Subject: Coin-eating robot bank, development request

Hello,

We sell science kits under our own brand and want a robot money bank for builders of eight and up. A child lays a coin on its tray. The robot starts by itself, lifts the coin into its mouth, drops it into a drawer and stops, all within 3 seconds on a fresh cell. It should take coins of 16 to 30 mm and up to 10 g, and store at least 30 coins of 25 by 2 mm. The drawer should stay shut when the robot is carried and open at a pull of 5 N or less. We plan 100,000 kits a year.

It runs on one 1.5 V AA cell (IEC LR6, up to 14.5 by 50.5 mm), uses no more than 0.6 W in normal running, and draws nothing while it waits. While it takes a coin, with everything that moves, it must stay within 120 mm wide, 140 mm deep and 165 mm high, and weigh under 250 g with its cell.

Children will grab it. If the arm is held or forced in mid-meal, it must give way at no more than 2 N at the tray, and work again without repair. A wiring mistake must not overheat anything. We need EN 71-1 and EN 62115, and a life of 10,000 coins indoors.

The delicate works arrive assembled. The child does the rest with one small cross-head screwdriver, without solder or glue.

Our contract maker is a toy moulder with a hand assembly line. He accepts at most two side slides in a mould and has no unscrewing moulds. We aim for 4.20 US dollars ex works, without cell and box.

Regards,
Product manager, science kits

# The design

## What one coin asks of the arm

The tray's centre is 63.5 mm from the arm's axis, so a 10 g coin asks 0.010 × 9.81 × 63.5 = 6 mN m. I allow 13 g for the arm at about 50 mm: another 6. The lid with its eyes, some 27 g, asks 11 mN m at its own hinge. It turns 24° while the arm turns 51°, so the arm feels about 5. With friction I design for 20 mN m.

The coin must also leave the tray. At 51° it slides freely, and the dish's 25° edge still leaves it 26° of slope.

## One turn of a crank for each coin

A 6 mm crank moves a slider by 12 mm. The slider rocks a 14 mm lever on the arm shaft by 2 × asin(6/14) = 51°, up and back. Two 31 mm links from the arm raise the lid's front rim by about 33 mm. At the top, the tray's rear edge stands 14 mm behind the front wall, over the mouth.

| Choice | Taken | Alternative | Why it loses |
|---|---|---|---|
| Return of the arm | Crank, motor turns one way | Reversing motor | Needs a reversing circuit and a second end switch |
| Reduction | Worm and two spur stages, 216:1 | Worm and one stage, 72:1 | 0.6 mN m × 72 × 14/6 × 0.2 = 20 mN m: no margin |
| Coin sensing | Coin bridges two contacts | Light sensor and circuit board | Draws current while waiting, and spends the price aim |
| Lid drive | Links from the arm | Own cam on the gear | Another follower, to be timed to the arm |
| Overload | Detent between slider and arm | Slipping clutch before the crank | The crank stops in mid-turn and the motor runs on while the arm is held |

## Motor against load

A 130-size brushed motor with a slow winding suits a single cell. At mid-stroke, where leverage is least, the ratio to the arm is 216 × 14/6 = 504. I assume 20 % efficiency.

- Needed: 20 mN m at the arm, or 0.2 mN m at the motor.
- Rated: 0.6 mN m gives 60 mN m at the arm.
- Stalled: 1.43 mN m gives 144 mN m.
- Loaded speed is about 5,300 rpm: 24 rpm at the crank, 2.5 s a coin.
- Current is 0.2/2 + 0.12 = 0.22 A, or 0.33 W.

The worm's lead angle is 5.7°, low enough for friction to hold the arm when the current is off. The gears turn on 2.5 mm steel pins, the arm on a 5 mm acetal shaft in 5.3 mm bearings. Even a 3 mm core of that fluted shaft would see only 16 × 90/(π × 27) = 17 MPa at 90 mN m; acetal yields in shear at about 38.

## When a hand gets in the way

The lever is a fork. Two studs on its prongs sit in notches of a long slot in the slider. I estimate that they spring out at 90 mN m, or 1.4 N at the tray. That is below the motor's 144 mN m, so the crank finishes its turn. A hand that lifts the arm also carries its 17 mN m of load: 107/63.5 = 1.7 N. A rib stops the fork just past its rest, where the returning notches can catch the studs again.

## The coin is the switch

Two eyelets in the tray, 10 mm apart, start the motor through the coin. A leaf switch beside them in the circuit closes when the arm has risen 8°, before the coin slides, and keeps the motor running. A lobe on the crank gear opens it for 84° around the rest position. I estimate that the gear coasts through 26° of these unloaded.

A child may short the rear terminals. Cell and leads have 0.2 ohm, so 7.5 A could flow through a 3 A slide switch. A resettable fuse that trips at 1.3 A cuts that short.

The two arm wires run in the right leg's channel and loop to the back. A cable tie stops pulls on the four leads that leave through a slot in the back.

## A room that keeps its coins

The drawer holds about 54.5 × 44 × 32 mm = 77 cm³. Thirty coins of 25 by 2 mm fill 29 cm³ of it. The mechanism plate steps back over the drawer's rear end and runs down behind it, so coins cannot reach the gears.

## Pieces and tools

At this volume mouldings pay for their tools. Most are drawn without slides; the lid and the arm have two each, the worm one for its bore. The worm parts along its axis, so it needs no unscrewing mould.

| Pieces | Material | Process and what it asks |
|---|---|---|
| Front and rear body, mechanism plate, three covers | ABS | Moulded fore and aft; walls about 1.5 mm, drafted |
| Drawer, eye holder, 2 eyes, 2 links, 9 caps | ABS | Moulded without slides |
| Lid, coin arm | ABS | Moulded upright; slides form the link pins |
| Arm shaft, slider, worm, three gears | Acetal | Moulded; runs on steel, on ABS and on itself with grease |
| 3 gear pins | C10C steel | Cold headed, tails knurled |
| 5 eyelets | Brass C260, nickelled | Cold headed, flared when set |
| 2 cell contacts | Brass C260, nickelled | Stamped |
| Switch leaf, fixed contact | Phosphor bronze, silvered | Stamped |
| Cell spring | Spring steel, nickelled | Coiled |

Bought: motor, slide switch, fuse, cable tie and fifteen 2.6 × 8 tapping screws. The price aim decides for one screw, one cap and one eyelet throughout. The cap holds links and clamps wires.

## Who assembles what

**Factory:** eyelets, cell contacts, slide switch, fuse, gears on their pins, leaf switch, soldered leads, slider, switch cover, arm shaft, mechanism plate, worm on the motor.

**Child:** motor and cover, front body, arm, lid, links, wires, eyes, drawer, cell. That takes seven screws; the caps push in by thumb. The lid goes on turned over and is rolled forward.

**Service:** one screw opens the battery cover and stays in it.

## Check against the brief

- Coins of 16 to 30 mm: 30 mm met, the tray is 31.3 mm inside; 16 mm not met all over the tray. A 16 mm coin must lie within about 5 mm of the middle, fore and aft, to touch both eyelets, but can lie 7.7 mm forward. The dish has to be reshaped to lead small coins inward.
- 10 g: met, 20 of 60 mN m rated.
- 3 s: met by calculation, 2.5 s.
- 30 coins: met, 38 % of the drawer's volume.
- Drawer shut when carried, 5 N to open: not met with a full drawer. I estimate that the catch lets go at 2 to 3 N, but thirty 10 g coins and the drawer's own 16 g or so pull with 0.316 × 9.81 = 3.1 N when the robot is carried face down. Before release the catch's tongue must be made stiffer, to hold that with something over for jolts and still open at 5 N; this strains the ABS more. Tongue, nub and the drawer's 0.4 mm of play in height have to be worked out together: the nub reaches 0.65 mm below the sill's top, and a drawer that rises in its play takes over most of that. The model still has the softer tongue. Both forces are to be tested.
- AA cell, 1.5 V, 0.6 W: met, 0.33 W; the bay takes 14.8 × 54.1 mm, spring included.
- Nothing drawn while waiting: met; both paths are open.
- 120 × 140 × 165 mm: met, 106 × 127 × 148 mm with the lid open.
- 250 g: met on an estimate of 183 g; to be weighed.
- Arm yields at 2 N and recovers: to be tested.
- Wiring mistakes: fused; heating to be tested.
- EN 71-1, EN 62115 and 10,000 coins: to be tested.
- Screwdriver only: met.
- Two slides, no unscrewing: met.
- 4.20 dollars: not costed; tools, parts and hand assembly are still to be summed. No circuit board, one motor and the shared small parts serve it.

Still open: pressed down at rest, the arm meets the fork's stop and does not yield. The push that fork and shaft stand must be worked out, and a stop on the front body added if a child can exceed it. A coin that sticks on the tray keeps the robot cycling, so the circuit needs a cut-out after one turn. The worm wheel's straight teeth touch the thread on a small area; their wear over 10,000 coins is to be calculated.

design.py (build123d, millimetres) builds the pieces and their assembly, and ends with product, the parts list, where each made piece names the folder of its shop programs. Its other words: bodies: what moves as one, the first standing still; joins: how the copies of a body hold; joints: a tree, each at 0 in the pose drawn; holds_by: the pair that keeps a setting, or hand, or load; flexible: thin and springy; stops: copies that meet at the end of a range; loops: pins that close a linkage; couples: gears, screws, belts and cables; followers: pushed along until they touch; springs: their two ends; cables: drawn only; order: each copy with the way it comes from, and how far; show: about six seconds of the product at work; set: formed after fitting; comes_out: pulls right out; along: threaded on before the wire is fixed; bends: pressed aside as the other moves; in_place: wound, tied or threaded where it sits; limbs: a latch, tab or flap that bends as part of its piece; yearly: how many are made in a year; spec: the ratings, loads, sizes and flows of such a product; turn: leaves its place by turning; drives: what moves each axis; tools: tool points with their payload. Part 1 of 3:

FILE: design.py
"""Coin-eating money bank robot.

A coin on the tray closes the circuit. A worm and two spur stages turn a crank once, a slider rocks the
arm up and back, two links lift the lid, and the coin slides into the drawer. A leaf switch keeps the
motor running until the arm is down again. A sprung detent between slider and arm gives if the arm is held or forced.
x runs across, y to the back from the seam of the two bodies, z up."""
import math

from build123d import *


SIDES = (1, -1)
WALL, RIB, PLAY = 1.5, 1.3, 0.2
DRAFT = 0.6  # degrees, on ribs, bosses and pockets
RUN = 0.3  # play between two mouldings that slide or turn on each other
GRIP = 0.03  # interference of push fits, besides their ribs or knurl
CRUSH, CRUSH_RIB = 0.12, 0.8  # how far a crush rib stands into its mate, and its section
LEAD_IN = 0.3
SINK = 0.5  # how far a feature starts inside the wall that carries it
BLEND = 0.6  # on edges that the hand meets

# Tapping screws 2.6 x 8 and their bosses
SCREW_D, SCREW_L, SCREW_HEAD_D, SCREW_HEAD_H = 2.6, 8, 4.9, 2.2
PILOT_D, CLEAR_D, BOSS_D = 2.2, 2.9, 5.4
WELL_D, WELL_BORE, WELL_FLOOR = 8, 5.6, 1.4
CAPTIVE_D, CAPTIVE_LIP = 2.2, 1.2  # bore and thickness of the lip that keeps the door's screw

# Body
HALF, BOTTOM, TOP, CORNER = 40, 0.5, 74.5, 1.5
FRONT, BACK = -37, 40
END_HALF, END_BOTTOM, FRONT_TOP, BACK_TOP, END_CORNER = 39.3, 1.9, 73.2, 73.8, 0.7
FOOT_X, FOOT_W, FOOT_SHORT = 34.5, 2, 5
BULGE_X, BULGE_Z, BULGE_ROOT_Z, BULGE_Y, BULGE_TIP_Y = 48, (9, 41), (2.5, 48.7), 8.3, 4
FIN_X, FIN_Z, FIN_T, FIN_FRONT, FIN_BACK = 49, (19.2, 25.2, 31.2), 2.7, -8, 3
BODY_SCREWS = [(side * 43.8, z) for side in SIDES for z in (11.5, 38.5)]
SPIGOT_L = 2.4

# Front body
WINDOW_HALF, WINDOW_Z, WINDOW_R, WINDOW_REBATE, GATEWAY_HALF = 31.7, (4, 38), 3, 1.8, 29.1
STRIPE_X, STRIPE_W, STRIPE_H = 20.7, 3.2, 0.7
SHELF_HALF, SHELF_Z, SHELF_FRONT, SHELF_LEG_Z, SHELF_TIP_Z = 14.5, 56.5, -43.3, 51.3, 53.2
MOUTH_HALF = 30
RAIL_X, KERB_Z, LEDGE_T = 9, 7, 2
POST, POST_D, POST_BORE = (-31, 64.5), 7, 4.4

# Drawer
DRAWER_HALF, DRAWER_BACK, DRAWER_WALL, DRAWER_Z = 28.7, 10, 1.3, (4.1, 37.7)  # the box behind the face
FACE_HALF, FACE_R = 31.4, 2.8
PULL_T, PULL_FRONT, PULL_R = 3.2, -46, 2.5
DRAWER_LEAD_IN, RIM_LEAD_IN = 1.2, 0.8  # round its rear end
# A tongue in the floor clicks in behind the sill, and lets go at a pull of 2 to 3 N
SILL_BACK = FRONT + 2 * WALL + PLAY
TONGUE_W, TONGUE_L, TONGUE_SLOT, TONGUE_TIP = 12, 13, 1, SILL_BACK - 0.4
NUB_W, NUB_H, NUB_R, NUB_RAMP = 3, 0.75, 0.5, 1.6

# Rear body: tower, hinge and motor recess
TOWER_X, TOWER_TOP, TOWER_BACK = (-9, 37.6), 91.5, 30.5
HINGE, ROLL_R, BAR_D, BAR_FLATS = (43.7, 69.5), 3.4, 3.2, 2.2
HOOK_X, HOOK_PLAY, HOOK_WINDOW_H = (23.8, 31.3), 0.3, 4.2
HOOK_GAP = (HOOK_X[0] - HOOK_PLAY, HOOK_X[1] + HOOK_PLAY)
ROLL_HOLLOWS = [(WALL - HOOK_GAP[0], HOOK_GAP[0] - WALL), *[sorted((side * (HOOK_GAP[1] + WALL), side * (END_HALF - WALL - PLAY))) for side in SIDES]]
RECESS_Y, RECESS_Z, CREST_HALF, CREST_Z = 32.6, (39.5, 64), 14, 66
BULKHEAD = RECESS_Y - WALL
GEAR_WINDOW_X, GEAR_WINDOW_Z = (-7.4, 22.5), (48.4, 57.5)
LEAD_SLOT_W, LEAD_SLOT_Y = 2, 33.5
WIRE_SLOT_X, WIRE_SLOT_Z = (26.6, 36.6), (33.9, 37.7)
TIE, TIE_BORE, TIE_STRAP, TIE_HEAD = (31.4, 35.3), 2.6, (2.5, 1), (3.8, 4.4, 4.6)
COVER_SCREWS = [(33.2, 54.1), (-5.6, 44.2)]
COVER_SEAT = BACK - SCREW_HEAD_H - WELL_FLOOR
TERMINALS_X, TERMINAL_Z, TERMINAL_D, TERMINAL_H, TERMINAL_BORE = (23.8, 0, -23.8), 52, 7.8, 5, 5.6  # blue, red, black
PLATE_SCREWS = [(-2.4, 85, 19), (31, 85, 19), (-33.7, 49, 11), (33.7, 49, 15)]  # x, z, and y of the boss

# The plate steps back over the drawer and runs down behind it: no gap round the coin room is over 1 mm
APRON_Y, APRON_T, APRON_HALF, APRON_BOTTOM = DRAWER_BACK + 2 * RUN, 1.2, 38, 2.8
PLATE_BOTTOM = WINDOW_Z[1] + 0.1

# Motor, 130 size (FA-130)
MOTOR_X, MOTOR_Y, MOTOR_Z = -9.3, 29.5, 52
MOTOR_D, MOTOR_FLATS, MOTOR_L, MOTOR_SHAFT_D, MOTOR_SHAFT_L, MOTOR_STUB_L = 20.1, 15.1, 25, 2, 9.4, 1.3
MOTOR_NOSE, MOTOR_TAIL = (6.15, 1.7), (10, 2.3)  # diameter, length
MOTOR_END = MOTOR_X - MOTOR_L - MOTOR_TAIL[1]
MOTOR_TAG = (6, 4)  # up or down from the shaft, and toward the back
POCKET_X, POCKET_Z = (MOTOR_END - RUN, MOTOR_X + RUN), (MOTOR_Z - (MOTOR_D + RUN) / 2, MOTOR_Z + (MOTOR_D + RUN) / 2)
POCKET_FLOOR = MOTOR_Y - MOTOR_FLATS / 2 - PLAY / 2

# Battery bay for an AA cell, IEC LR6
CELL_D, CELL_L, CELL_NUB, CELL_ROOM = 14.3, 50.3, (5.1, 1.2), 14.8
BAY_X, BAY_Y, BAY_Z, BAY_HALF, BAY_H, BAY_FLOOR = -5.6, 30.4, 27.5, 28.4, 15.2, 22.8
CRADLE_X = 9
DOOR_HALF, DOOR_H, DOOR_SLIDE = 29.2, 17.8, 2
DOOR_TAB_X, DOOR_TAB_L = (17.2, 23.8), 1.4
EAR_W, EAR_Z = 7.6, 13.6
STRIP = 0.3  # thickness of all contact strip
CONTACT_W, CONTACT_L, CONTACT_TAG, CONTACT_PAD, CONTACT_LIP = 14, 13, (3, 4), 0.8, 2.2
CONTACT_FOOT, TAG_HOLE_D, TAG_HOLE_AT = BAY_FLOOR - BAY_Y, 1.5, 1.5
DIMPLE_D, DIMPLE_H = 2.4, 0.5
SPRING_D, SPRING_WIRE, SPRING_COILS, SPRING_FREE = 4.6, 0.45, 2.5, 6.2
CONTACT_X = BAY_HALF - CONTACT_PAD - STRIP
CELL_PLUS = BAY_X + CONTACT_X - DIMPLE_H
SPRING_L = 2 * CONTACT_X - DIMPLE_H - CELL_L

# Slide switch, resettable fuse and their cover
SWITCH, SWITCH_BODY, SWITCH_TRAVEL = (30.4, 24.2), (6.6, 12.7, 6.4), 3
KNOB_W, KNOB_H, SWITCH_PIN_PITCH, SWITCH_PIN_L = 3.6, 4, 4.7, 3
FUSE_D, FUSE_T, FUSE_PITCH, FUSE_LEG_D, FUSE_LEG_L = 7, 3, 5, 0.5, 8.5
KEEPER_X, KEEPER_Z = (1.2, 17.6, 34.6), (14.3, 31.3, 45.5)
KEEPER_SCREW, KEEPER_EAR, KEEPER_EAR_Y = (21.2, 41), (25.6, 12.6), 27

# Gear train, 24 x 3 x 3 = 216 : 1
WORM_MODULE, WORM_PITCH_D, WORM_X, WORM_L, WORM_WHEEL_TEETH = 0.5, 5, -7, 9.5, 24
WORM_LEAD = math.pi * WORM_MODULE
PINION_TEETH, WHEEL_TEETH, FAST_MODULE, SLOW_MODULE, SHIFT = 10, 30, 0.6, 0.8, 0.3
PRESSURE_ANGLE, BACKLASH, WORM_BACKLASH = 20, 0.12, 0.16
STAGE = WHEEL_TEETH / PINION_TEETH
WORM_WHEEL = (0, MOTOR_Z + (WORM_PITCH_D + WORM_MODULE * WORM_WHEEL_TEETH) / 2)
MIDDLE = (WORM_WHEEL[0] + FAST_MODULE * (PINION_TEETH + WHEEL_TEETH) / 2, WORM_WHEEL[1])
CRANK = (MIDDLE[0], MIDDLE[1] + SLOW_MODULE * (PINION_TEETH + WHEEL_TEETH) / 2)
GEAR_SEATS = [(*WORM_WHEEL, BULKHEAD - PLAY), (*MIDDLE, 28.2), (*CRANK, 26.1)]  # x, z, and y of the boss
HUB_D, HUB_L, END_PLAY, WHEEL_W, WEB = 5, 5.3, 0.2, 2.5, 1.3
PIN_D, PIN_BORE, PIN_TAIL, PIN_HEAD = 2.5, 2.7, 4.5, (4, 0.7)
CRANK_R, CRANK_PIN_D, CRANK_COLLAR_D, CRANK_FACE = 6, 3.6, 4.8, 3.5
CRANK_COLLAR, CRANK_TIP, MIDDLE_RIM_D, CRANK_RIM_D = 6.2, 8.7, 13, 18
CRANK_BACK = CRANK_FACE - WHEEL_W - PLAY
WORM_WHEEL_W, WORM_WHEEL_RIM_D, WORM_WHEEL_RECESS = 2.3, 9, 0.5  # a sunk web keeps the gate's vestige off the thrust face
LOBE_R, LOBE_H, LOBE_ARC, LOBE_RAMP, LOBE_LAG = (8, 10.6), 1.4, 60, 30, 4

# Slider and lever
SLIDER_Y, STEM_W, YOKE_RIM, STEM_L, CHEEK_Y = (17, 19.5), 11, 2, 44.5, 20.3
LEVER_L, LEVER_W, LEVER_END_D, LEVER_ROOT_T, LEVER_NECK_T = 14, 6, 3.6, 3.8, 2.1
# The lever is a fork whose two studs sit in notches of a long slot in the slider. Lid and coin ask 1.5 N of them. At about 6 N (0.09 N m)
# the prongs spring in (0.8 % strain) and slide along the slot, so the crank ends its turn; they click back once stud and notch meet again.
PRONG_T, PRONG_ROOT, STUD_H, STUD_RAMP, DETENT_TORQUE = 1.8, 2.8, 0.65, 30, 0.09
STUD_TIP_D = LEVER_END_D - 2 * STUD_H / math.tan(math.radians(STUD_RAMP))
DETENT_SLOT, CHEEK_L = (-35.5, -4.2), 14
LEVER_STOP_Y, LEVER_STOP_Z = 15.5, 63.4  # end and underside of the rib over the fork's neck
LOWER_GUIDE_Z, UPPER_GUIDE_Z, YOKE_RIB_Z = (38.3, 47.5), (61, 66), (68, 85)
KEEPER_Y, GUIDE_HALF = SLIDER_Y[0] - PLAY, STEM_W / 2 + PLAY

# The leaf is bent 4 degrees further than it sits, 1.3 mm at its nose, and presses on the fixed contact with 0.75 N; both are silvered.
# The lobe holds it up to 0.9 off from 38 degrees before the crank's dead centre to 46 after. Of these 84 the unloaded motor coasts 26 on a fresh cell.
# Hold-on switch
LEAF_TILT, LEAF_L, LEAF_W, LEAF_Y, LEAF_TRACK, LEAF_GUIDE_AT = 10, 22, 6, 19.7, 12.2, 5.5
LEAF_SET_AT, LEAF_SET, LEAF_FREE, LEAF_RELIEF = 3.6, 3, 4, 1
LEAF_TAG, LEAF_BEND_R = (3, 3.2), 0.9
LEAF_TAG_HOLE = (0, TAG_HOLE_AT - LEAF_W / 2 - LEAF_TAG[1])
NOSE_ANGLE, NOSE_H, NOSE_TIP = 30, 2.4, 1.2
POINT_ROOT, POINT_L, POINT_HEEL, POINT_W = (32, 78.3), 6.9, 3.7, 6
POINT_TAG_HOLE = (POINT_HEEL - LEAF_TAG[0] / 2, TAG_HOLE_AT - POINT_W / 2 - LEAF_TAG[1])
POINT_Y = LEAF_Y + NOSE_H + STRIP

# Arm shaft and arm
ARM, SHAFT_D, FLUTE_W, FLUTE_DEPTH = (5.5, 57.5), 5, 1.6, 1
COUPLING_X, COUPLING_TOP, HUB_R = (40.4, 49.8), 2.2, 5.5
PEG_X, PEG_W, PEG_L, HUB_RELIEF = (42.1, 48.1), 6.2, 5.4, 11
LEG_X, ARM_H, ARM_L, ARM_WALL, ARM_EDGE = (41, 51.3), 7.2, 68, 1.4, 0.7
BAR_W = LEG_X[1] - LEG_X[0]
BAND_W, BAND_H = 3, 0.6
LEG_BANDS = [14.2 + 10.4 * k for k in range(5)]
BAR_BANDS = [19 + 9.75 * k for k in range(3)]
LUG_WINDOW, LEG_WINDOW, BAR_WINDOW, WIRE_TAB, WIRE_NOTCH = (20.2, 34), (37, 43.8), (20.6, 27.2), 4.6, (5, 4)
TRAY_AT, TRAY_R, TRAY_REAR, TRAY_RIM, TRAY_DECK = 63.5, 17.2, 47.5, 1.5, 2.6
DISH_R, DISH_DEPTH, DISH_SLOPE, DISH_BLEND = 14.5, 0.8, 65, 2.5
EYELET_PITCH, EYELET_BOSS_D = 10, 6.6
LUG, LUG_R = (-27.5, 12.5), 4.5  # the link pin, from the arm's axis
LUG_FACE = LEG_X[0] + ARM_WALL + PLAY

# Eyelets and caps
EYELET_D, EYELET_BORE, EYELET_GRIP, EYELET_HEAD, EYELET_FLARE, EYELET_ROUND = 4, 3.2, 4.2, (7.2, 1.1), (5.2, 0.5), 0.9
CAP_D, CAP_SIDE, CAP_DOME, CAP_STEM_L, CAP_GROOVE = 9.5, 3.5, 1.5, 4.7, (5.5, 2.3)
CAP_FLUTES, CAP_FLUTE_D, CAP_FLUTE_DEPTH, CAP_FLUTE_BLEND = 8, 2.6, 0.45, 1
WIRE_D, BARE_T = 1, 0.25  # 28 AWG; its core of 0.38 is pressed to this thickness between stem and eyelet
# Only three crush ribs touch the bore, so a thumb seats the cap with 20 to 30 N; the wires lie between them
CAP_STEM_D, CAP_RIBS = EYELET_BORE - 2 * BARE_T, (30, 150, 270)

# Links
LINK_L, LINK_PIN_D, LINK_PIN_X, RING_D, RING_BORE = 31, 6, 47.8, 9.2, 6.4
WIDE_RING_X, NARROW_RING_X, RING_END_X, LINK_WEB_X = 40.2, 42.9, 47.5, 45.2
LINK_W, LINK_T, LINK_BAND_AT, LINK_BAND = 8.6, 2.5, 3.3, (2.9, 9.8, 4.2)

# Lid: height, half width and half depth at each edge
LID_Y = (FRONT + BACK) / 2
LID_ROWS = [(74.7, 40, 38.5), (93.3, 39.7, 38.2), (106.7, 27, 25.9), (106.7, 24.5, 24.7), (109, 24.4, 24.6), (113.5, 18.3, 18.3)]
LID_EDGE, LID_BEVEL, LID_RIB_PITCH, LID_RIB_W = 0.5, 0.7, 5.9, 3
LID_PIN, LID_BOSS_R, LID_BOSS_X, LID_BOSS_BLEND = (-7.5, 97), 6.7, 39.5, 1
HOOK_R, HOOK_BORE, HOOK_MOUTH, HOOK_ANGLE, HOOK_LEG_T, GUSSET_H = 3.25, 3.5, 2.45, 45, 2, 5
SOCKET_Y, SOCKET_W, SOCKET_D, SOCKET_DEPTH = -1.6, 13.3, 10.2, 10.5

# Eye holder and eyes, from the middle of the socket's mouth
EYE_X, EYE_Z, CUP_D, CUP_Y, CUP_WALL, CUP_EDGE = 20.5, 10.7, 18.8, (-3.4, 5), 1.3, 0.4
EYE_D, EYE_EDGE, EYE_DOME, EYE_STEM, EYE_HEX, EYE_SEAT_Y = 9.8, 1, 1.8, 5, 6, -2
BRIDGE_TOP, BRIDGE_T, BRIDGE_HALF, BRIDGE_Y, BRIDGE_R = 19.3, 3.8, 8.5, (-2.6, 3.6), 11
STALK_W, STALK_Y, STALK_RIB_W, STALK_WEB = 11.6, (-1.8, 3.2), 1.5, 2.4
HOLDER_PARTING = 0.8
EYE_PEG_W = [SOCKET_W + 3 * GRIP - 2 * depth * math.tan(math.radians(DRAFT)) for depth in (0, SOCKET_DEPTH)]

CRANK_TURN = 92
LEVER_TILT = math.degrees(math.asin(CRANK_R / LEVER_L))
ARM_STROKE = 2 * LEVER_TILT
SLIDER_LIFT = CRANK_R * math.cos(math.radians(CRANK_TURN))
ARM_LIFT = LEVER_TILT - math.degrees(math.asin(SLIDER_LIFT / LEVER_L))


def polar(length, angle, start=(0, 0)):
    return start[0] + length * math.cos(math.radians(angle)), start[1] + length * math.sin(math.radians(angle))


def bearing(start, end):
    return math.degrees(math.atan2(end[1] - start[1], end[0] - start[0]))


def four_bar(arm_lift):
    """The lower and the upper link pin (y, z) and the lid's opening, for a lift of the arm."""
    lower = polar(math.hypot(*LUG), bearing((0, 0), LUG) - arm_lift, ARM)
    span, rocker = math.dist(HINGE, lower), math.dist(HINGE, LID_PIN)
    angle = bearing(HINGE, lower) % 360 - math.degrees(math.acos((span**2 + rocker**2 - LINK_L**2) / (2 * span * rocker)))
    return lower, polar(rocker, angle, HINGE), bearing(HINGE, LID_PIN) - angle


LOWER_PIN, UPPER_PIN, LID_LIFT = four_bar(ARM_LIFT)
LEAF_ROOT = polar(LEAF_L, LEAF_TILT - 90, polar(LEAF_TRACK, LEAF_TILT, CRANK))


# ---------------------------------------------------------------- sketches and features


def on(axis, level):
    """The sketch plane across an axis. Sketches lie in (y, z) on x, in (x, z) on y and in (x, y) on z."""
    return {"x": Plane.YZ.offset(level), "y": Plane.XZ.offset(-level), "z": Plane.XY.offset(level)}[axis]


def rect(u0, u1, v0, v1, radius=0):
    with BuildSketch() as sketch:
        with Locations(((u0 + u1) / 2, (v0 + v1) / 2)):
            Rectangle(abs(u1 - u0), abs(v1 - v0))
        if radius:
            fillet(sketch.vertices(), radius)
    return sketch.sketch


def oblong(centre, width, height, angle=0, radius=0):
    return rect(-width / 2, width / 2, -height / 2, height / 2, radius).moved(Location((*centre, 0), angle))


def disc(centre, diameter):
    with BuildSketch() as sketch:
        with Locations(tuple(centre)):
            Circle(diameter / 2)
    return sketch.sketch


def hexagon(centre, across_flats):
    with BuildSketch() as sketch:
        with Locations(tuple(centre)):
            RegularPolygon(across_flats / 2, 6, major_radius=False)
    return sketch.sketch


def outline(*corners, radius=0):
    with BuildSketch() as sketch:
        with BuildLine():
            Polyline(*corners, close=True)
        make_face()
        if radius:
            fillet(sketch.vertices(), radius)
    return sketch.sketch


def symmetric(*corners, about=0, radius=0):
    """An outline from the corners of its right half."""
    return outline(*[(about + u, v) for u, v in corners], *[(about - u, v) for u, v in reversed(corners)], radius=radius)


def arch(centre, radius, length, angle, flare=0):
    """A round end with two straight sides that run for a length toward an angle and open by the flare."""
    left, right = polar(radius, 90 + flare), polar(radius, -90 - flare)
    mouth = left[1] + (length - left[0]) * math.tan(math.radians(flare))
    with BuildSketch() as sketch:
        with BuildLine():
            ThreePointArc(left, (-radius, 0), right)
            Polyline(right, (length, -mouth), (length, mouth), left)
        make_face()
    return sketch.sketch.moved(Location((*centre, 0), angle))


def pad(sketch, axis, start, end, draft_angle=DRAFT, mode=Mode.ADD):
    """Extrudes a sketch along an axis. It has its size at the start, and narrows toward the end by the draft."""
    way, base = Vector(*(float(axis == name) for name in "xyz")) * math.copysign(1, end - start), on(axis, start)
    with BuildPart() as feature:
        extrude(base * sketch, abs(end - start), dir=way)
        if draft_angle:
            draft([f for f in feature.faces() if abs(f.normal_at().dot(way)) < 0.5], Plane(base.origin, z_dir=way), draft_angle)
    add(feature.part, mode=mode)


def pocket(sketch, axis, start, end, draft_angle=DRAFT):
    pad(sketch, axis, start, end, draft_angle, Mode.SUBTRACT)


def blend(axis, *sections, mode=Mode.ADD):
    """A ruled loft through (level, sketch) pairs, whose flat faces are true planes."""
    with BuildPart() as feature:
        loft([(on(axis, level) * sketch).face() for level, sketch in sections], ruled=True)
    faces = [Face(Wire.make_polygon([e @ 0 for e in f.outer_wire().order_edges()])) if f.geom_type == GeomType.BSPLINE and f.is_planar else f for f in feature.faces()]
    add(Solid(Shell(faces)).fix(), mode=mode)


def hole(centre, diameter, axis, start, end, draft_angle=0):
    """A cored hole with a lead-in at its start."""
    step, narrowing = math.copysign(LEAD_IN, end - start), 2 * abs(end - start) * math.tan(math.radians(draft_angle))
    blend(axis, (start, disc(centre, diameter + 2 * LEAD_IN)), (start + step, disc(centre, diameter)), (end, disc(centre, diameter - narrowing)), mode=Mode.SUBTRACT)


def screw_boss(centre, root, tip, floor):
    """A boss along y from its root to its tip, with a pilot hole from the tip down to the floor."""
    pad(disc(centre, BOSS_D), "y", tip, root, -DRAFT)
    hole(centre, PILOT_D, "y", tip, floor, DRAFT)


def screw_well(centre, face, seat, diameter=WELL_D):
    """A cup along y, open at a cover's face, whose floor the screw draws down on its seat."""
    way = math.copysign(1, seat - face)
    pad(disc(centre, diameter), "y", face + way * SINK, seat)
    pocket(disc(centre, WELL_BORE), "y", face, seat - way * WELL_FLOOR)
    pocket(disc(centre, CLEAR_D), "y", face, seat, 0)


def crush_ribs(centre, across, angles, axis, start, end, draft_angle=0, way=1):
    """Sharp ribs on a peg (way = 1) or in a socket (way = -1), which a mate of the size across flattens. They are drawn as moulded."""
    for angle in angles:
        pad(oblong(polar(across / 2 + way * (CRUSH - CRUSH_RIB / math.sqrt(2)), angle, centre), CRUSH_RIB, CRUSH_RIB, angle + 45), axis, start, end, draft_angle)


def cap_socket(centre, mouth, end):
    """An eyelet's bore along x, so that one cap fits both."""
    hole(centre, EYELET_BORE + 2 * GRIP, "x", mouth, end, DRAFT)


def ring(inner_d, outer_d):
    with BuildSketch() as sketch:
        Circle(outer_d / 2)
        Circle(inner_d / 2, mode=Mode.SUBTRACT)
    return sketch.sketch


def cushion(x0, x1, y0, y1, z0, z1, edge):
    """A drafted block along z with its top edges broken."""
    lean = (z1 - z0) * math.tan(math.radians(DRAFT))
    blend("z", *[(z, rect(min(x0, x1) + inset, max(x0, x1) - inset, min(y0, y1) + inset, max(y0, y1) - inset)) for z, inset in ((z0, 0), (z1 - edge, lean), (z1, lean + edge))])


def turned(*corners):
    """Revolves an outline of (radius, z) about the z axis."""
    revolve(Plane.XZ * outline(*corners), Axis.Z)


# ---------------------------------------------------------------- the two bodies


def body_box(end, inset=0):
    """The drafted box of the front (end = FRONT) or rear body; with an inset, the room in it."""
    top, level = (FRONT_TOP if end < 0 else BACK_TOP), end - math.copysign(inset, end)
    sections = []
    for y, half, z0, z1, corner in ((0, HALF, BOTTOM, TOP, CORNER), (level, END_HALF, END_BOTTOM, top, END_CORNER)):
        half, z0, z1, corner = half - inset, z0 + inset, z1 - inset, END_CORNER if inset else corner
        sections.append((y, symmetric((half - corner, z0), (half, z0 + corner), (half, z1 - corner), (half - corner, z1))))
    with BuildPart() as box:
        blend("y", *sections)
    return box.part


def bulges(way, inset=0):
    """Both side bulges of one body (way = -1 at the front); with an inset, the hollow in them."""
    slope = (BULGE_Y - BULGE_TIP_Y) / (BULGE_X - HALF)
    root, slant = HALF - (2 * WALL if inset else SINK), inset * math.sqrt(2)
    low, high = [at_wall + (at_wall - at_tip) * (HALF - root) / (BULGE_X - HALF) for at_wall, at_tip in zip(BULGE_ROOT_Z, BULGE_Z)]
    low = max(low + slant, BOTTOM + WALL + SINK) if inset else low
    tip_y = BULGE_TIP_Y - inset * math.hypot(1, slope)
    with BuildPart() as both:
        pad(symmetric((root, low), (BULGE_X - inset, BULGE_Z[0] + slant - inset), (BULGE_X - inset, BULGE_Z[1] - slant + inset), (root, high - slant)), "y", 0, way * (BULGE_Y + 1), 1)
        pad(symmetric((BULGE_X, -way), (BULGE_X, way * tip_y), (root - 1, way * (tip_y + slope * (BULGE_X - root + 1)))), "z", 0, TOP, 0, Mode.INTERSECT)
    return both.part


def bulge_rooms(way):
    with BuildPart() as rooms:
        add(bulges(way, WALL))
        for screw in BODY_SCREWS:
            pocket(disc(screw, BOSS_D + 2 * RIB), "y", 0, way * 2 * BULGE_Y, -DRAFT)
    return rooms.part


def feet(end):
    for side in SIDES:
        tip, narrowing = end - math.copysign(FOOT_SHORT, end), abs(end) * math.tan(math.radians(DRAFT))
        pad(symmetric((FOOT_W / 2, 0), (FOOT_W / 2 - narrowing, tip), about=side * FOOT_X), "z", 0, END_BOTTOM + 0.1, 0)


def shelf_section(foot, inset=0):
    half, top, t = SHELF_HALF - inset, SHELF_Z - inset, WALL - 2 * inset
    return symmetric((half - SINK, top), (half, top - SINK), (half, foot), (half - t, foot), (half - t, top - t))


def mouth_section():
    return rect(-MOUTH_HALF, MOUTH_HALF, FRONT_TOP - 2 * WALL, TOP + WALL)


def make_front_body():
    inside = FRONT + WALL
    with BuildPart() as body:
        add(body_box(FRONT))
        chamfer(body.faces().sort_by(Axis.Y)[0].edges(), LEAD_IN)
        add(bulges(-1))
        for z in FIN_Z:
            pad(oblong((0, z), 2 * FIN_X, FIN_T), "y", 0, FIN_FRONT, 1)
        feet(FRONT)
        add(body_box(FRONT, WALL), mode=Mode.SUBTRACT)
        with BuildPart(mode=Mode.SUBTRACT):
            add(bulge_rooms(-1))
            pocket(rect(-FIN_X, FIN_X, WINDOW_Z[1], WINDOW_Z[1] + LEDGE_T), "y", inside, 0)
        # three stripes, and the shelf that closes the gap behind the tray
        for x in (-STRIPE_X, 0, STRIPE_X):
            pad(rect(x - STRIPE_W / 2, x + STRIPE_W / 2, WINDOW_Z[1] - 1, FRONT_TOP - LEAD_IN), "y", FRONT, FRONT - STRIPE_H, 20)
        blend("y", (FRONT, shelf_section(SHELF_LEG_Z)), (SHELF_FRONT, shelf_section(SHELF_TIP_Z, 0.1)))
        pocket(mouth_section(), "y", 0, inside)
        # the drawer's frame, ledges, kerbs and rails
        pad(rect(-WINDOW_HALF - RIB, WINDOW_HALF + RIB, END_BOTTOM + 1, WINDOW_Z[1] + WALL), "y", inside, SILL_BACK)
        for side in SIDES:
            pad(rect(side * (DRAWER_HALF - DRAWER_WALL), side * (END_HALF - SINK / 2), WINDOW_Z[1], WINDOW_Z[1] + LEDGE_T), "y", inside, 0)
            blend("y", *[(y, rect(side * (GATEWAY_HALF + lean), side * (GATEWAY_HALF + 2 - lean), z + 1, KERB_Z - lean)) for y, z, lean in ((inside, END_BOTTOM, 0), (0, BOTTOM, 0.35))])
            blend("y", *[(y, rect(side * (RAIL_X - 1 + lean), side * (RAIL_X + 1 - lean), z + 1, WINDOW_Z[0] - lean)) for y, z, lean in ((inside, END_BOTTOM, 0), (0, BOTTOM, 0.35))])
        pocket(rect(-WINDOW_HALF, WINDOW_HALF, *WINDOW_Z, WINDOW_R), "y", FRONT - STRIPE_H, FRONT + WINDOW_REBATE, 0)
        pocket(rect(-GATEWAY_HALF, GATEWAY_HALF, *WINDOW_Z), "y", FRONT + WINDOW_REBATE, SILL_BACK, 0)
        # the post that backs the free corner of the mechanism plate
        pad(disc(POST, POST_D), "y", -PLAY, inside, -DRAFT)
        pocket(disc(POST, POST_BORE), "y", -PLAY, inside)
        # screw bosses, which also locate the rear body
        for screw in BODY_SCREWS:
            pad(disc(screw, BOSS_D - PLAY), "y", 0, SPIGOT_L, 2)
            hole(screw, PILOT_D, "y", SPIGOT_L, SPIGOT_L + WALL - SCREW_L - 0.6)
    return body.part


def recess_outline(left, right, grow=0):
    """The motor cover's outline with its raised middle."""
    z0, z1, crest, half = RECESS_Z[0] - grow, RECESS_Z[1] + grow, CREST_Z + grow, CREST_HALF + grow
    return outline((left, z0), (right, z0), (right, z1), (half, z1), (half, crest), (-half, crest), (-half, z1), (left, z1))


def hinge_roll():
    reach = HINGE[0] - BACK + 1
    with BuildPart() as roll:
        pad(arch(HINGE, ROLL_R, reach, 180, 1), "x", -HALF, HALF, 0)
        pad(rect(1 - HALF, HALF - 1, BOTTOM, TOP), "y", BACK - 1, BACK + 3 * ROLL_R, 1, Mode.INTERSECT)
        for side in SIDES:
            pocket(rect(side * HOOK_GAP[0], side * HOOK_GAP[1], BOTTOM, TOP), "y", BACK + 3 * ROLL_R, BACK, 0)
    return roll.part


def hinge_bar():
    """Two flats let the hook on only while the lid is turned over."""
    with BuildSketch() as bar:
        add(disc(HINGE, BAR_D))
        add(oblong(HINGE, BAR_FLATS, BAR_D + 1), mode=Mode.INTERSECT)
    return bar.sketch


def roll_hollow(x0, x1):
    with BuildPart() as hollow:
        pad(arch(HINGE, ROLL_R - WALL, HINGE[0] - BACK + WALL + SINK, 180, 1), "x", x0, x1, 0)
        pad(rect(x0, x1, BOTTOM, TOP), "y", BACK - 2 * WALL, BACK + 3 * ROLL_R, DRAFT, Mode.INTERSECT)
    return hollow.part


def nose_slot():
    return arch((MOTOR_Y, MOTOR_Z), (MOTOR_NOSE[0] + RUN / 2) / 2, BACK - MOTOR_Y, 0, 1)


def bearing_slot():
    return arch(ARM, (SHAFT_D + RUN) / 2, ARM[0] + 1, 180, 1)


def cradle_section():
    with BuildSketch() as section:
        add(rect(BAY_FLOOR - SINK, BAY_FLOOR + 3, BAY_Z - BAY_H / 2 - SINK, BAY_Z + BAY_H / 2 + SINK))
        add(disc((BAY_Y, BAY_Z), CELL_ROOM), mode=Mode.SUBTRACT)
    return section.sketch


def make_rear_body():
    inside, wall_x = BACK - WALL, END_HALF - WALL
    bay, door = (BAY_X, BAY_Z), (BAY_X, BAY_Z - DOOR_SLIDE / 2)
    with BuildPart() as body:
        # shell, bulges and gear tower
        add(body_box(BACK))
        chamfer(body.faces().sort_by(Axis.Y)[-1].edges(), LEAD_IN)
        add(bulges(1))
        for z in FIN_Z:
            pad(oblong((0, z), 2 * FIN_X, FIN_T), "y", 0, FIN_BACK, 1)
        feet(BACK)
        pad(rect(*TOWER_X, TOP - 2 * WALL, TOWER_TOP), "y", 0, TOWER_BACK)
        add(hinge_roll())
        add(body_box(BACK, WALL), mode=Mode.SUBTRACT)
        add(bulge_rooms(1), mode=Mode.SUBTRACT)
        pocket(rect(TOWER_X[0] + WALL, TOWER_X[1] - WALL, TOP - 4 * WALL, TOWER_TOP - WALL), "y", 0, TOWER_BACK - WALL)
        # walls round the motor recess, the motor, the battery bay and the switch
        pad(recess_outline(-wall_x - 1, wall_x + 1, WALL), "y", inside + SINK, BULKHEAD)
        pad(rect(-wall_x - 1, POCKET_X[1] + WALL, POCKET_Z[0] - WALL, POCKET_Z[1] + WALL), "y", BULKHEAD, POCKET_FLOOR - WALL)
        pad(oblong(bay, 2 * (BAY_HALF + WALL), BAY_H + 2 * WALL), "y", inside, BAY_FLOOR - WALL)
        pad(rect(BAY_X - DOOR_HALF - WALL, SWITCH[0] - SWITCH_BODY[0] / 2 - SINK, BAY_Z - DOOR_H / 2 - DOOR_SLIDE - WALL, RECESS_Z[0] - 1), "y", inside, inside - WALL, 0)
        pad(arch((BAY_X, EAR_Z - DOOR_SLIDE), EAR_W / 2 + WALL, BAY_Z - BAY_H / 2 - EAR_Z + 1, 90), "y", inside, COVER_SEAT - WALL)
        pad(oblong(SWITCH, SWITCH_BODY[0] + 2 * WALL, SWITCH_BODY[1] + 2 * WALL), "y", inside, inside - 3, 0)
        # bosses for the plate and the switch cover, and the slider's lower guide
        for x, z, y in PLATE_SCREWS:
            root = TOWER_BACK - WALL if z > TOP else BULKHEAD if x > 0 else POCKET_FLOOR - WALL
            screw_boss((x, z), root, y, root)
        for side in SIDES:
            pad(rect(CRANK[0] + side * GUIDE_HALF, CRANK[0] + side * (GUIDE_HALF + WALL + PLAY / 2), *LOWER_GUIDE_Z), "y", BULKHEAD, KEEPER_Y)
        pad(oblong((CRANK[0], sum(LOWER_GUIDE_Z) / 2), STEM_W + WALL, WALL), "y", BULKHEAD, SLIDER_Y[1] + PLAY)
        screw_boss(KEEPER_SCREW, BULKHEAD, KEEPER_Y, BULKHEAD)
        screw_boss(KEEPER_EAR, inside, KEEPER_EAR_Y, inside)
        # seats of the hold-on switch: two notched ribs clock the leaf, which lies on the first only, and the tower's wall the fixed contact
        for along, relief in ((0, 0), (LEAF_GUIDE_AT, LEAF_RELIEF)):
            notch = polar(along, LEAF_TILT + 90, LEAF_ROOT)
            pad(oblong(notch, LEAF_W + 2 * WALL, WALL + PLAY, LEAF_TILT), "y", BULKHEAD, LEAF_Y - 1)
            pocket(oblong(notch, LEAF_W + PLAY / 2, 2 * WALL, LEAF_TILT), "y", LEAF_Y - 1, LEAF_Y + relief, 0)
        screw_boss(LEAF_ROOT, BULKHEAD, LEAF_Y, BULKHEAD)
        screw_boss(POINT_ROOT, TOWER_BACK - WALL, POINT_Y, TOWER_BACK)
        # an arc behind the crank gear's rim keeps it from tilting under the leaf and the slider
        with BuildPart():
            pad(ring(CRANK_RIM_D + 2 * PLAY, CRANK_RIM_D + 2 * WALL).moved(Pos(*CRANK)), "y", TOWER_BACK - WALL, GEAR_SEATS[2][2] - CRANK_BACK)
            pocket(rect(*TOWER_X, BOTTOM, TOP), "y", GEAR_SEATS[2][2] - CRANK_BACK, TOWER_BACK)
        # recess of the motor cover, motor pocket, and the window through which the worm meshes
        pocket(recess_outline(-wall_x - PLAY, HALF + 1), "y", BACK, RECESS_Y)
        pocket(rect(-HALF, -wall_x + 1, *RECESS_Z), "y", BACK, inside, 0)
        pocket(rect(*POCKET_X, *POCKET_Z), "y", RECESS_Y, POCKET_FLOOR)
        pocket(rect(*GEAR_WINDOW_X, *GEAR_WINDOW_Z), "y", RECESS_Y, BULKHEAD, 0)
        pocket(nose_slot(), "x", MOTOR_X, GEAR_WINDOW_X[0], 0)
        pocket(arch((MOTOR_Y, MOTOR_Z), MOTOR_SHAFT_D / 2 + SINK, BACK - MOTOR_Y, 0, 1), "x", MOTOR_END, MOTOR_END - MOTOR_STUB_L - PLAY, 0)
        for side in SIDES:
            pocket(arch((LEAD_SLOT_Y, MOTOR_Z + side * MOTOR_TAG[0]), LEAD_SLOT_W / 2, BACK - LEAD_SLOT_Y, 0, 1), "x", -HALF, MOTOR_END, 0)
        for screw in COVER_SCREWS:
            pad(disc(screw, BOSS_D + RIB), "y", BULKHEAD, COVER_SEAT - SCREW_L - PLAY)
            screw_boss(screw, RECESS_Y, COVER_SEAT, COVER_SEAT + WELL_FLOOR - SCREW_L - 0.6)
        # blind seats of the gear pins, whose floors set the gears' end play
        for x, z, y in GEAR_SEATS:
            wall = TOWER_BACK - WALL if z > TOP else BULKHEAD
            if y < wall:
                pad(disc((x, z), HUB_D), "y", wall, y)
            pad(arch((x, z), HUB_D / 2, z - TOP + WALL, -90) if z > TOP else disc((x, z), HUB_D), "y", wall + WALL - PLAY, y + PIN_TAIL + RIB)
            hole((x, z), PIN_D - GRIP, "y", y, y + PIN_TAIL)
        # bearings of the arm shaft
        pocket(bearing_slot(), "x", -HALF - 1, HALF + 1, 0)
        # battery bay with its cradles, contact seats and the door's rebate
        pocket(oblong(bay, 2 * BAY_HALF, BAY_H), "y", BACK, BAY_FLOOR)
        pocket(oblong(door, 2 * (DOOR_HALF + PLAY), DOOR_H + DOOR_SLIDE + 2 * PLAY, radius=1.5), "y", BACK, inside, 0)
        pocket(arch((BAY_X, EAR_Z - DOOR_SLIDE), EAR_W / 2 + PLAY, EAR_W / 2 + PLAY + DOOR_SLIDE + 1, 90), "y", BACK, COVER_SEAT)
        pad(disc((BAY_X, EAR_Z), BOSS_D), "y", COVER_SEAT, COVER_SEAT - SCREW_L + 1)
        hole((BAY_X, EAR_Z), PILOT_D, "y", COVER_SEAT, COVER_SEAT - SCREW_L + 1)
        for side in SIDES:
            pad(cradle_section(), "x", BAY_X + side * CRADLE_X - RIB / 2, BAY_X + side * CRADLE_X + RIB / 2, 0)
            pad(rect(BAY_X + side * (BAY_HALF - CONTACT_PAD), BAY_X + side * (BAY_HALF + SINK), BAY_Z - 3, BAY_Z + 3), "y", BAY_FLOOR, BAY_FLOOR + CONTACT_L)
            for up in SIDES:
                pad(rect(BAY_X + side * CONTACT_X, BAY_X + side * (CONTACT_X - RIB), BAY_Z + up * (BAY_H / 2 - CONTACT_LIP), BAY_Z + up * (BAY_H / 2 + SINK)), "y", BAY_FLOOR, BAY_FLOOR + CONTACT_L)
            pocket(rect(BAY_X + side * (CONTACT_X - 1), BAY_X + side * (CONTACT_X + STRIP), BAY_Z - CONTACT_TAG[0] / 2 - PLAY, BAY_Z + CONTACT_TAG[0] / 2 + PLAY), "y", BAY_FLOOR, BAY_FLOOR - WALL, 0)
            pocket(rect(BAY_X + side * (DOOR_TAB_X[0] - PLAY), BAY_X + side * (DOOR_TAB_X[1] + PLAY), BAY_Z + BAY_H / 2 - 1, RECESS_Z[0] - WALL), "y", inside, inside - WALL - PLAY, 0)
        # slide switch and wire slot
        pocket(oblong(SWITCH, SWITCH_BODY[0] + PLAY, SWITCH_BODY[1] + PLAY), "y", inside - 3, inside, 0)
        pocket(oblong(SWITCH, KNOB_W + 0.8, KNOB_W + SWITCH_TRAVEL + 0.8), "y", BACK, inside, 0)
        pocket(rect(*WIRE_SLOT_X, *WIRE_SLOT_Z), "y", BACK, inside - WALL, 0)
        # hinge: a hollow roll, and a bar across each of its two gaps
        for x0, x1 in ROLL_HOLLOWS:
            add(roll_hollow(x0, x1), mode=Mode.SUBTRACT)
        for side in SIDES:
            pocket(rect(side * HOOK_GAP[0], side * HOOK_GAP[1], HINGE[1] - HOOK_WINDOW_H / 2, HINGE[1] + HOOK_WINDOW_H / 2), "y", inside - SINK, BACK, 0)
            pad(hinge_bar(), "x", side * (HOOK_GAP[0] - SINK), side * (HOOK_GAP[1] + SINK), 0)
        # body screws
        for screw in BODY_SCREWS:
            pocket(disc(screw, BOSS_D), "y", 0, SPIGOT_L, 0)
            pocket(disc(screw, CLEAR_D), "y", SPIGOT_L, SPIGOT_L + WALL, 0)
            pocket(disc(screw, WELL_BORE), "y", BULGE_Y + 1, SPIGOT_L + WALL, 1)
    return body.part


# ---------------------------------------------------------------- covers


def apron():
    """A roof over the drawer's rear end, and a wall behind it."""
    roof, back = WINDOW_Z[1], APRON_Y + APRON_T
    with BuildPart() as hood:
        pad(outline((0, PLATE_BOTTOM), (APRON_Y, roof), (APRON_Y, APRON_BOTTOM), (back, APRON_BOTTOM), (back, roof + APRON_T), (0, PLATE_BOTTOM + APRON_T + GRIP)), "x", -HALF, HALF, 0)
        pad(rect(-APRON_HALF, APRON_HALF, APRON_BOTTOM, TOP, 1), "y", back, 0, -DRAFT, Mode.INTERSECT)
    return hood.part


def make_mechanism_plate():
    inset = WALL + PLAY
    x0, x1, half, top = TOWER_X[0] + inset, TOWER_X[1] - inset, HALF - inset, TOP - inset
    with BuildPart() as plate:
        pad(outline((-half, PLATE_BOTTOM), (half, PLATE_BOTTOM), (half, top), (x1, top), (x1, TOWER_TOP - inset), (x0, TOWER_TOP - inset), (x0, top), (-half, top), radius=LEAD_IN), "y", 0, WALL, 0)
        add(apron())
        # two tabs close the bearings of the arm shaft
        for side in SIDES:
            pad(rect(side * (half - SINK), side * (HALF - PLAY / 2), ARM[1] - SHAFT_D / 2, ARM[1] + SHAFT_D / 2), "y", 0, ARM[0] - WALL)
        pocket(disc(ARM, SHAFT_D + RUN), "x", -HALF, HALF, 0)
        for x, z, y in PLATE_SCREWS:
            screw_well((x, z), 0, y)
            pocket(disc((x, z), WELL_BORE + 2 * SINK), "y", 0, 2 * SINK, 45)
        # the slider's upper guide, and a rib that keeps its yoke on the crank pin
        for side in SIDES:
            edge = CRANK[0] + side * GUIDE_HALF
            pad(rect(edge, edge + side * WALL, *UPPER_GUIDE_Z), "y", WALL, SLIDER_Y[1])
            pad(rect(edge + side * SINK, edge - side * WALL, UPPER_GUIDE_Z[0] + 1.7, UPPER_GUIDE_Z[1] - 1.7), "y", WALL, KEEPER_Y)
            pocket(outline((edge, SLIDER_Y[1] - 1), (edge + side * 0.6, SLIDER_Y[1]), (edge, SLIDER_Y[1])), "z", *UPPER_GUIDE_Z, 0)
        pad(rect(CRANK[0] - RIB / 2, CRANK[0] + RIB / 2, *YOKE_RIB_Z), "y", WALL, KEEPER_Y)
        # a rib stops the fork just past its rest, so that the rising notches catch studs that have slipped
        pad(rect(CRANK[0] - GUIDE_HALF - SINK, CRANK[0] + GUIDE_HALF + SINK, LEVER_STOP_Z, LEVER_STOP_Z + RIB), "y", WALL, LEVER_STOP_Y)
    return plate.part


def make_switch_cover():
    (x0, x1, x2), (z0, z1, z2), face = KEEPER_X, KEEPER_Z, KEEPER_Y - WALL
    with BuildPart() as cover:
        pad(outline((x0, z2), (x0, z1), (x1, z1), (x1, z0), (x2, z0), (x2, z2), radius=1.2), "y", face, KEEPER_Y, 0)
        pad(disc(KEEPER_EAR, WELL_D + PLAY), "y", face, KEEPER_Y, 0)
        screw_well(KEEPER_EAR, face, KEEPER_EAR_Y)
        pocket(disc(KEEPER_SCREW, CLEAR_D), "y", face, KEEPER_Y, 0)
        # two blades between its pins hold the slide switch in its seat
        for side in SIDES:
            pad(oblong((SWITCH[0], SWITCH[1] + side * SWITCH_PIN_PITCH / 2), SWITCH_BODY[0], WALL), "y", KEEPER_Y, BACK - WALL - SWITCH_BODY[2])
    return cover.part


def seat_notch():
    """Room in the motor cover's rim for the seat of the middle gear's pin."""
    return oblong(MIDDLE, HUB_D + 2 * SINK, 2 * (RECESS_Z[1] - MIDDLE[1]))


def make_motor_cover():
    inside, rim = BACK - WALL, RECESS_Y + PLAY
    with BuildPart() as cover:
        pad(recess_outline(WALL + PLAY - END_HALF, END_HALF + PLAY / 2, -PLAY), "y", rim, BACK)
        pocket(recess_outline(-HALF, END_HALF - RIB, -PLAY - RIB), "y", rim, inside)
        pad(rect(-END_HALF, WALL + SINK - END_HALF, RECESS_Z[0] + LEAD_IN, RECESS_Z[1] - LEAD_IN), "y", inside, BACK, 0)
        pocket(seat_notch(), "y", rim, rim + WALL, 0)
        # two ribs keep the motor in its pocket
        for along in (3, MOTOR_L - 6):
            pad(oblong((MOTOR_X - along, MOTOR_Z), RIB, MOTOR_D / 2), "y", inside, MOTOR_Y + (MOTOR_FLATS + PLAY) / 2, 0)
        for screw in COVER_SCREWS:
            screw_well(screw, BACK, COVER_SEAT)
        for x in TERMINALS_X:
            pad(disc((x, TERMINAL_Z), TERMINAL_D), "y", BACK, BACK + TERMINAL_H)
            pocket(disc((x, TERMINAL_Z), TERMINAL_BORE), "y", inside, BACK + TERMINAL_H - EYELET_GRIP, 0)
            pocket(hexagon((x, TERMINAL_Z), EYELET_D + PLAY), "y", BACK + TERMINAL_H, inside)
    return cover.part


def make_battery_cover():
    inside, top = BACK - WALL, BAY_Z + DOOR_H / 2
    with BuildPart() as door:
        pad(oblong((BAY_X, BAY_Z), 2 * DOOR_HALF, DOOR_H, radius=1.3), "y", inside, BACK, 0)
        pad(arch((BAY_X, EAR_Z), EAR_W / 2, BAY_Z - EAR_Z, 90), "y", inside, BACK, 0)
        screw_well((BAY_X, EAR_Z), BACK, COVER_SEAT, EAR_W - 0.1)
        # a lip one thread thick reaches into the screw's thread: once driven in, the screw stays with the door, which tips out on its tabs
        pad(ring(CAPTIVE_D, CLEAR_D).moved(Pos(BAY_X, EAR_Z)), "y", COVER_SEAT + WELL_FLOOR, COVER_SEAT + WELL_FLOOR - CAPTIVE_LIP, 0)
        for side in SIDES:
            pad(rect(BAY_X + side * DOOR_TAB_X[0], BAY_X + side * DOOR_TAB_X[1], top - 2, top + DOOR_TAB_L), "y", inside, inside - RIB, 0)
            pad(oblong((BAY_X + side * CRADLE_X, BAY_Z + 1), RIB, CELL_D / 2), "y", inside, BAY_Y + CELL_ROOM / 2, 0)
    return door.part


# ---------------------------------------------------------------- drawer, lid and eyes


def drawer_face():
    (z0, z1), back = DRAWER_Z, FRONT + WINDOW_REBATE
    lean = (z1 - z0) * math.tan(math.radians(DRAFT))
    with BuildPart() as face:
        pad(symmetric((FACE_HALF - lean, z0), (FACE_HALF, z1), radius=FACE_R), "y", FRONT - 1, back + 1, 0)
        pad(outline((FRONT - 0.1, z1), (back, z1), (back - lean, z0), (FRONT - 0.1 + lean, z0)), "x", -HALF, HALF, 0, Mode.INTERSECT)
    return face.part


def drawer_pull():
    (z0, z1), root = DRAWER_Z, FRONT + 1
    with BuildPart() as pull:
        pad(rect(-PULL_T / 2, PULL_T / 2, PULL_FRONT, root), "z", z1, z0)
        nose = pull.faces().sort_by(Axis.Y)[0].edges().filter_by(Axis.X)
        fillet(nose, PULL_R)
        fillet([e for e in pull.edges() if abs(e.center().X) > 1 and e.center().Y < root - 1], BLEND)
    return pull.part


def nub_section():
    """Its steep flank leans on the sill's rear edge, and its long one rides in over the sill."""
    root = SILL_BACK - (DRAWER_Z[0] - WINDOW_Z[0])
    with BuildSketch() as nub:
        add(outline((root, DRAWER_Z[0]), (root + NUB_H, DRAWER_Z[0] - NUB_H), (root + NUB_H + NUB_RAMP, DRAWER_Z[0])))
        fillet(nub.vertices().sort_by(Axis.Y)[0], NUB_R)
    return nub.sketch

def make_drawer():
    (z0, z1), back = DRAWER_Z, FRONT + WINDOW_REBATE
    with BuildPart() as drawer:
        pad(rect(-DRAWER_HALF, DRAWER_HALF, FRONT + SINK, DRAWER_BACK), "z", z1, z0)
        chamfer(drawer.faces().sort_by(Axis.Y)[-1].edges().sort_by(Axis.Z)[:3], DRAWER_LEAD_IN)
        pocket(outline((DRAWER_BACK - RIM_LEAD_IN, z1), (DRAWER_BACK, z1 - RIM_LEAD_IN), (DRAWER_BACK, z1)), "x", -HALF, HALF, 0)
        add(drawer_face())
        add(drawer_pull())
        for side in SIDES:
            x, half, tip = side * STRIPE_X, STRIPE_W / 2 + 0.1, FRONT - STRIPE_H - 0.1
            pad(symmetric((half, FRONT + 1), (half, tip + LEAD_IN), (half - LEAD_IN, tip), about=x), "z", z1, z0)
        pocket(rect(DRAWER_WALL - DRAWER_HALF, DRAWER_HALF - DRAWER_WALL, back - PLAY, DRAWER_BACK - DRAWER_WALL), "z", z1, z0 + DRAWER_WALL)
        # the tongue, and its nub behind the sill
        with BuildPart(mode=Mode.SUBTRACT):
            pad(rect(-TONGUE_W / 2 - TONGUE_SLOT, TONGUE_W / 2 + TONGUE_SLOT, TONGUE_TIP - TONGUE_SLOT, TONGUE_TIP + TONGUE_L, LEAD_IN), "z", z0, z0 + DRAWER_WALL, 0)
            pocket(rect(-TONGUE_W / 2, TONGUE_W / 2, TONGUE_TIP, TONGUE_TIP + TONGUE_L), "z", z0, z0 + DRAWER_WALL, 0)
        pad(nub_section(), "x", -NUB_W / 2, NUB_W / 2, 0)
    return drawer.part


def lid_dome(inset=0):
    """Skirt, frustum, step and cap; with an inset, the room under them."""
    # how far each edge moves down and inward for a unit of wall
    moves = [(0, 1), (0.4, 1), (1, 0.43), (1, 1), (0.5, 1), (1, 0.33)]
    rows = [(z - inset * down, oblong((0, LID_Y), 2 * (x - inset * inward), 2 * (y - inset * inward))) for (z, x, y), (down, inward) in zip(LID_ROWS, moves)]
    with BuildPart() as dome:
        blend("z", *rows[:3])
        blend("z", *rows[3:])
    return dome.part


def hook_eye():
    """A bore, and a mouth that passes the hinge bar only across its flats."""
    with BuildSketch() as eye:
        add(disc(HINGE, HOOK_BORE))
        add(oblong(polar(HOOK_R, HOOK_ANGLE, HINGE), 2 * HOOK_R, HOOK_MOUTH, HOOK_ANGLE))
    return eye.sketch


def lid_hook(side):
    rim, (x0, x1) = LID_ROWS[0][0], sorted(side * x for x in HOOK_X)
    front, top = HINGE[0] - HOOK_R, rim + WALL
    with BuildPart() as hook:
        pad(disc(HINGE, 2 * HOOK_R), "x", x0, x1, 0)
        pad(outline((front, HINGE[1]), (front + HOOK_LEG_T + PLAY, HINGE[1]), (front + HOOK_LEG_T, top), (BACK - 1, top), (BACK - 1, rim), (front - 0.1, rim)), "x", x0, x1, 0)
        blend("z", *[(z, rect(x0 + lean, x1 - lean, BACK - 2, BACK + 4 * HOOK_R)) for z, lean in ((HINGE[1] - HOOK_R - 1, 0.1), (HINGE[1], 0.01), (top + 1, 0.12))], mode=Mode.INTERSECT)
        for x in (x0 + PLAY, x1 - PLAY - RIB):
            blend("z", (top, rect(x, x + RIB, BACK - 1, front + HOOK_LEG_T)), (rim + GUSSET_H, rect(x + 0.1, x + RIB - 0.1, BACK - 1, BACK - PLAY)))
        pocket(hook_eye(), "x", x0, x1, 0)
    return hook.part


def lid_bosses():
    foot = LID_ROWS[1][0] - 1
    with BuildPart() as bosses:
        pad(arch(LID_PIN, LID_BOSS_R, LID_PIN[1] - foot, -90, 1), "x", -LID_BOSS_X, LID_BOSS_X, 0)
        fillet([e for e in bosses.edges() if abs(e.center().X) > 1 and e.center().Z > foot + 1], LID_BOSS_BLEND)
    return bosses.part


def make_lid():
    (rim, _, rim_y), (eave, _, eave_y), (ledge, _, ledge_y), top = *LID_ROWS[:3], LID_ROWS[-1][0]
    socket, floor = (0, SOCKET_Y), top - SOCKET_DEPTH
    with BuildPart() as lid:
        add(lid_dome())
        step_root = [e for e in lid.edges() if abs(e.center().Z - ledge) < 0.01 and max(abs(e.center().X), abs(e.center().Y - LID_Y)) < ledge_y - SINK]
        fillet([e for e in lid.edges() if e.center().Z > rim + 1 and e not in step_root], LID_EDGE)
        blend("z", *[(z, oblong((0, LID_Y), 2 * (HALF + out), 2 * (rim_y + out))) for z, out in ((rim, -LID_BEVEL), (rim + 2 * LID_BEVEL, LID_BEVEL), (top + 1, LID_BEVEL))], mode=Mode.INTERSECT)
        # three ribs run over the front and the back
        for x in (-LID_RIB_PITCH, 0, LID_RIB_PITCH):
            rows = ((rim + LID_BEVEL, rim_y + STRIPE_H), (eave + LEAD_IN, eave_y + STRIPE_H), (ledge + STRIPE_H, ledge_y + LEAD_IN))
            blend("z", *[(z, oblong((x, LID_Y), LID_RIB_W - 2 * (z - rim) * math.tan(math.radians(DRAFT)), 2 * y)) for z, y in rows])
        # bosses and hollow pins for the links
        add(lid_bosses())
        add(lid_dome(WALL), mode=Mode.SUBTRACT)
        with BuildPart(mode=Mode.SUBTRACT):
            pad(arch(LID_PIN, LID_BOSS_R - WALL, LID_PIN[1] - eave + 2, -90, 1), "x", -HALF, HALF, 0)
            pad(oblong((0, LID_Y), 2 * (LID_BOSS_X - WALL + 0.1), 2 * eave_y), "z", eave - 3, ledge, 1, Mode.INTERSECT)
        for side in SIDES:
            pad(disc(LID_PIN, LINK_PIN_D + 0.1), "x", side * LID_BOSS_X, side * LINK_PIN_X)
            cap_socket(LID_PIN, side * LINK_PIN_X, side * (LID_BOSS_X - WALL))
            add(lid_hook(side))
        # socket of the eye holder
        pad(oblong(socket, SOCKET_W + 2 * WALL, SOCKET_D + 2 * WALL), "z", top - WALL, floor - RIB)
        pocket(oblong(socket, SOCKET_W, SOCKET_D), "z", top, floor)
        pocket(oblong(socket, SOCKET_W - 2 * WALL, SOCKET_D - 2 * WALL), "z", floor, floor - RIB, 0)
        for side in SIDES:
            crush_ribs((0, SOCKET_Y + side * SOCKET_D / 3), EYE_PEG_W[1] - PLAY, (0, 180), "z", floor, top - WALL, DRAFT, -1)
    return lid.part


def bridge_outline():
    """A straight middle whose ends curve down into the cups."""
    centre, sweep_angle = (BRIDGE_HALF, BRIDGE_TOP - BRIDGE_R), 50
    with BuildSketch() as bridge:
        with BuildLine():
            ends = []
            for radius in (BRIDGE_R, BRIDGE_R - BRIDGE_T):
                points = [polar(radius, 90 - sweep_angle * k / 2, centre) for k in range(3)]
                ThreePointArc(*points)
                Line((0, points[0][1]), points[0])
                ends.append(points[-1])
            Line(*ends)
            mirror(about=Plane.YZ)
        make_face()
    return bridge.sketch


def make_eye_holder():
    with BuildPart() as holder:
        for way, cup_y, bridge_y, stalk_y in zip((-1, 1), CUP_Y, BRIDGE_Y, STALK_Y):
            pad(bridge_outline(), "y", HOLDER_PARTING, bridge_y, 1)
            pad(rect(SINK - STALK_W / 2, STALK_W / 2 - SINK, -SINK, BRIDGE_TOP - 2), "y", HOLDER_PARTING, HOLDER_PARTING + way * STALK_WEB / 2, 0)
            for k in (-1, 0, 1):
                x = k * (STALK_W - STALK_RIB_W) / 2
                pad(rect(x - STALK_RIB_W / 2, x + STALK_RIB_W / 2, -SINK, BRIDGE_TOP - 2), "y", HOLDER_PARTING, stalk_y, 1)
            for side in SIDES:
                pad(disc((side * EYE_X, EYE_Z), CUP_D), "y", HOLDER_PARTING, cup_y, 1)
        for side in SIDES:
            eye = side * EYE_X, EYE_Z
            pocket(disc(eye, CUP_D - 2 * CUP_WALL), "y", CUP_Y[0], CUP_Y[1] - WALL, 1)
            fillet([e for e in holder.edges().filter_by(GeomType.CIRCLE) if e.center().X * side > 0 and min(abs(e.center().Y - y) for y in CUP_Y) < 0.01 and e.radius > CUP_D / 2 - CUP_WALL - PLAY], CUP_EDGE)
            pad(disc(eye, EYE_D), "y", CUP_Y[1] - WALL, EYE_SEAT_Y, 1)
            pocket(hexagon(eye, EYE_HEX), "y", EYE_SEAT_Y, CUP_Y[1] - WALL)
            crush_ribs(eye, EYE_HEX - 4 * GRIP, (90, 210, 330), "y", CUP_Y[1] - WALL, EYE_SEAT_Y + SINK, DRAFT, -1)
        # the peg follows the taper of the lid's socket, and is cored from behind
        with BuildPart():
            for way in SIDES:
                pad(symmetric((EYE_PEG_W[0] / 2, 0), (EYE_PEG_W[1] / 2, -SOCKET_DEPTH)), "y", HOLDER_PARTING, way * SOCKET_D)
            pad(oblong((0, 0), 2 * SOCKET_W, SOCKET_D + 2 * GRIP), "z", 0, -SOCKET_DEPTH, DRAFT, Mode.INTERSECT)
        pocket(rect(WALL - SOCKET_W / 2, SOCKET_W / 2 - WALL, WALL - SOCKET_DEPTH, -WALL), "y", SOCKET_D / 2 + GRIP, WALL - SOCKET_D / 2, 1)
    return holder.part


def domed(diameter, side, dome):
    """Half the section of a round head that stands on z = 0."""
    edge = diameter / 2 - side * math.tan(math.radians(1))
    with BuildSketch(Plane.XZ) as section:
        with BuildLine():
            Polyline((LEAD_IN, side + dome), (0, side + dome), (0, 0), (diameter / 2, 0), (edge, side))
            TangentArc((LEAD_IN, side + dome), (edge, side), tangent=(1, 0))
        make_face()
    return section.sketch


def stem(diameter, root, tip, draft_angle=0):
    end = diameter / 2 - (root - tip) * math.tan(math.radians(draft_angle))
    turned((0, root), (diameter / 2, root), (end, tip + LEAD_IN), (end - LEAD_IN, tip), (0, tip))


def make_eye():
    with BuildPart() as eye:
        revolve(domed(EYE_D, EYE_EDGE, EYE_DOME), Axis.Z)
        stem(EYE_HEX + 3 * GRIP, 0, -EYE_STEM, DRAFT)
        pocket(disc((0, 0), EYE_HEX - 2 * RIB), "z", -EYE_STEM, EYE_EDGE, 1)
    return eye.part
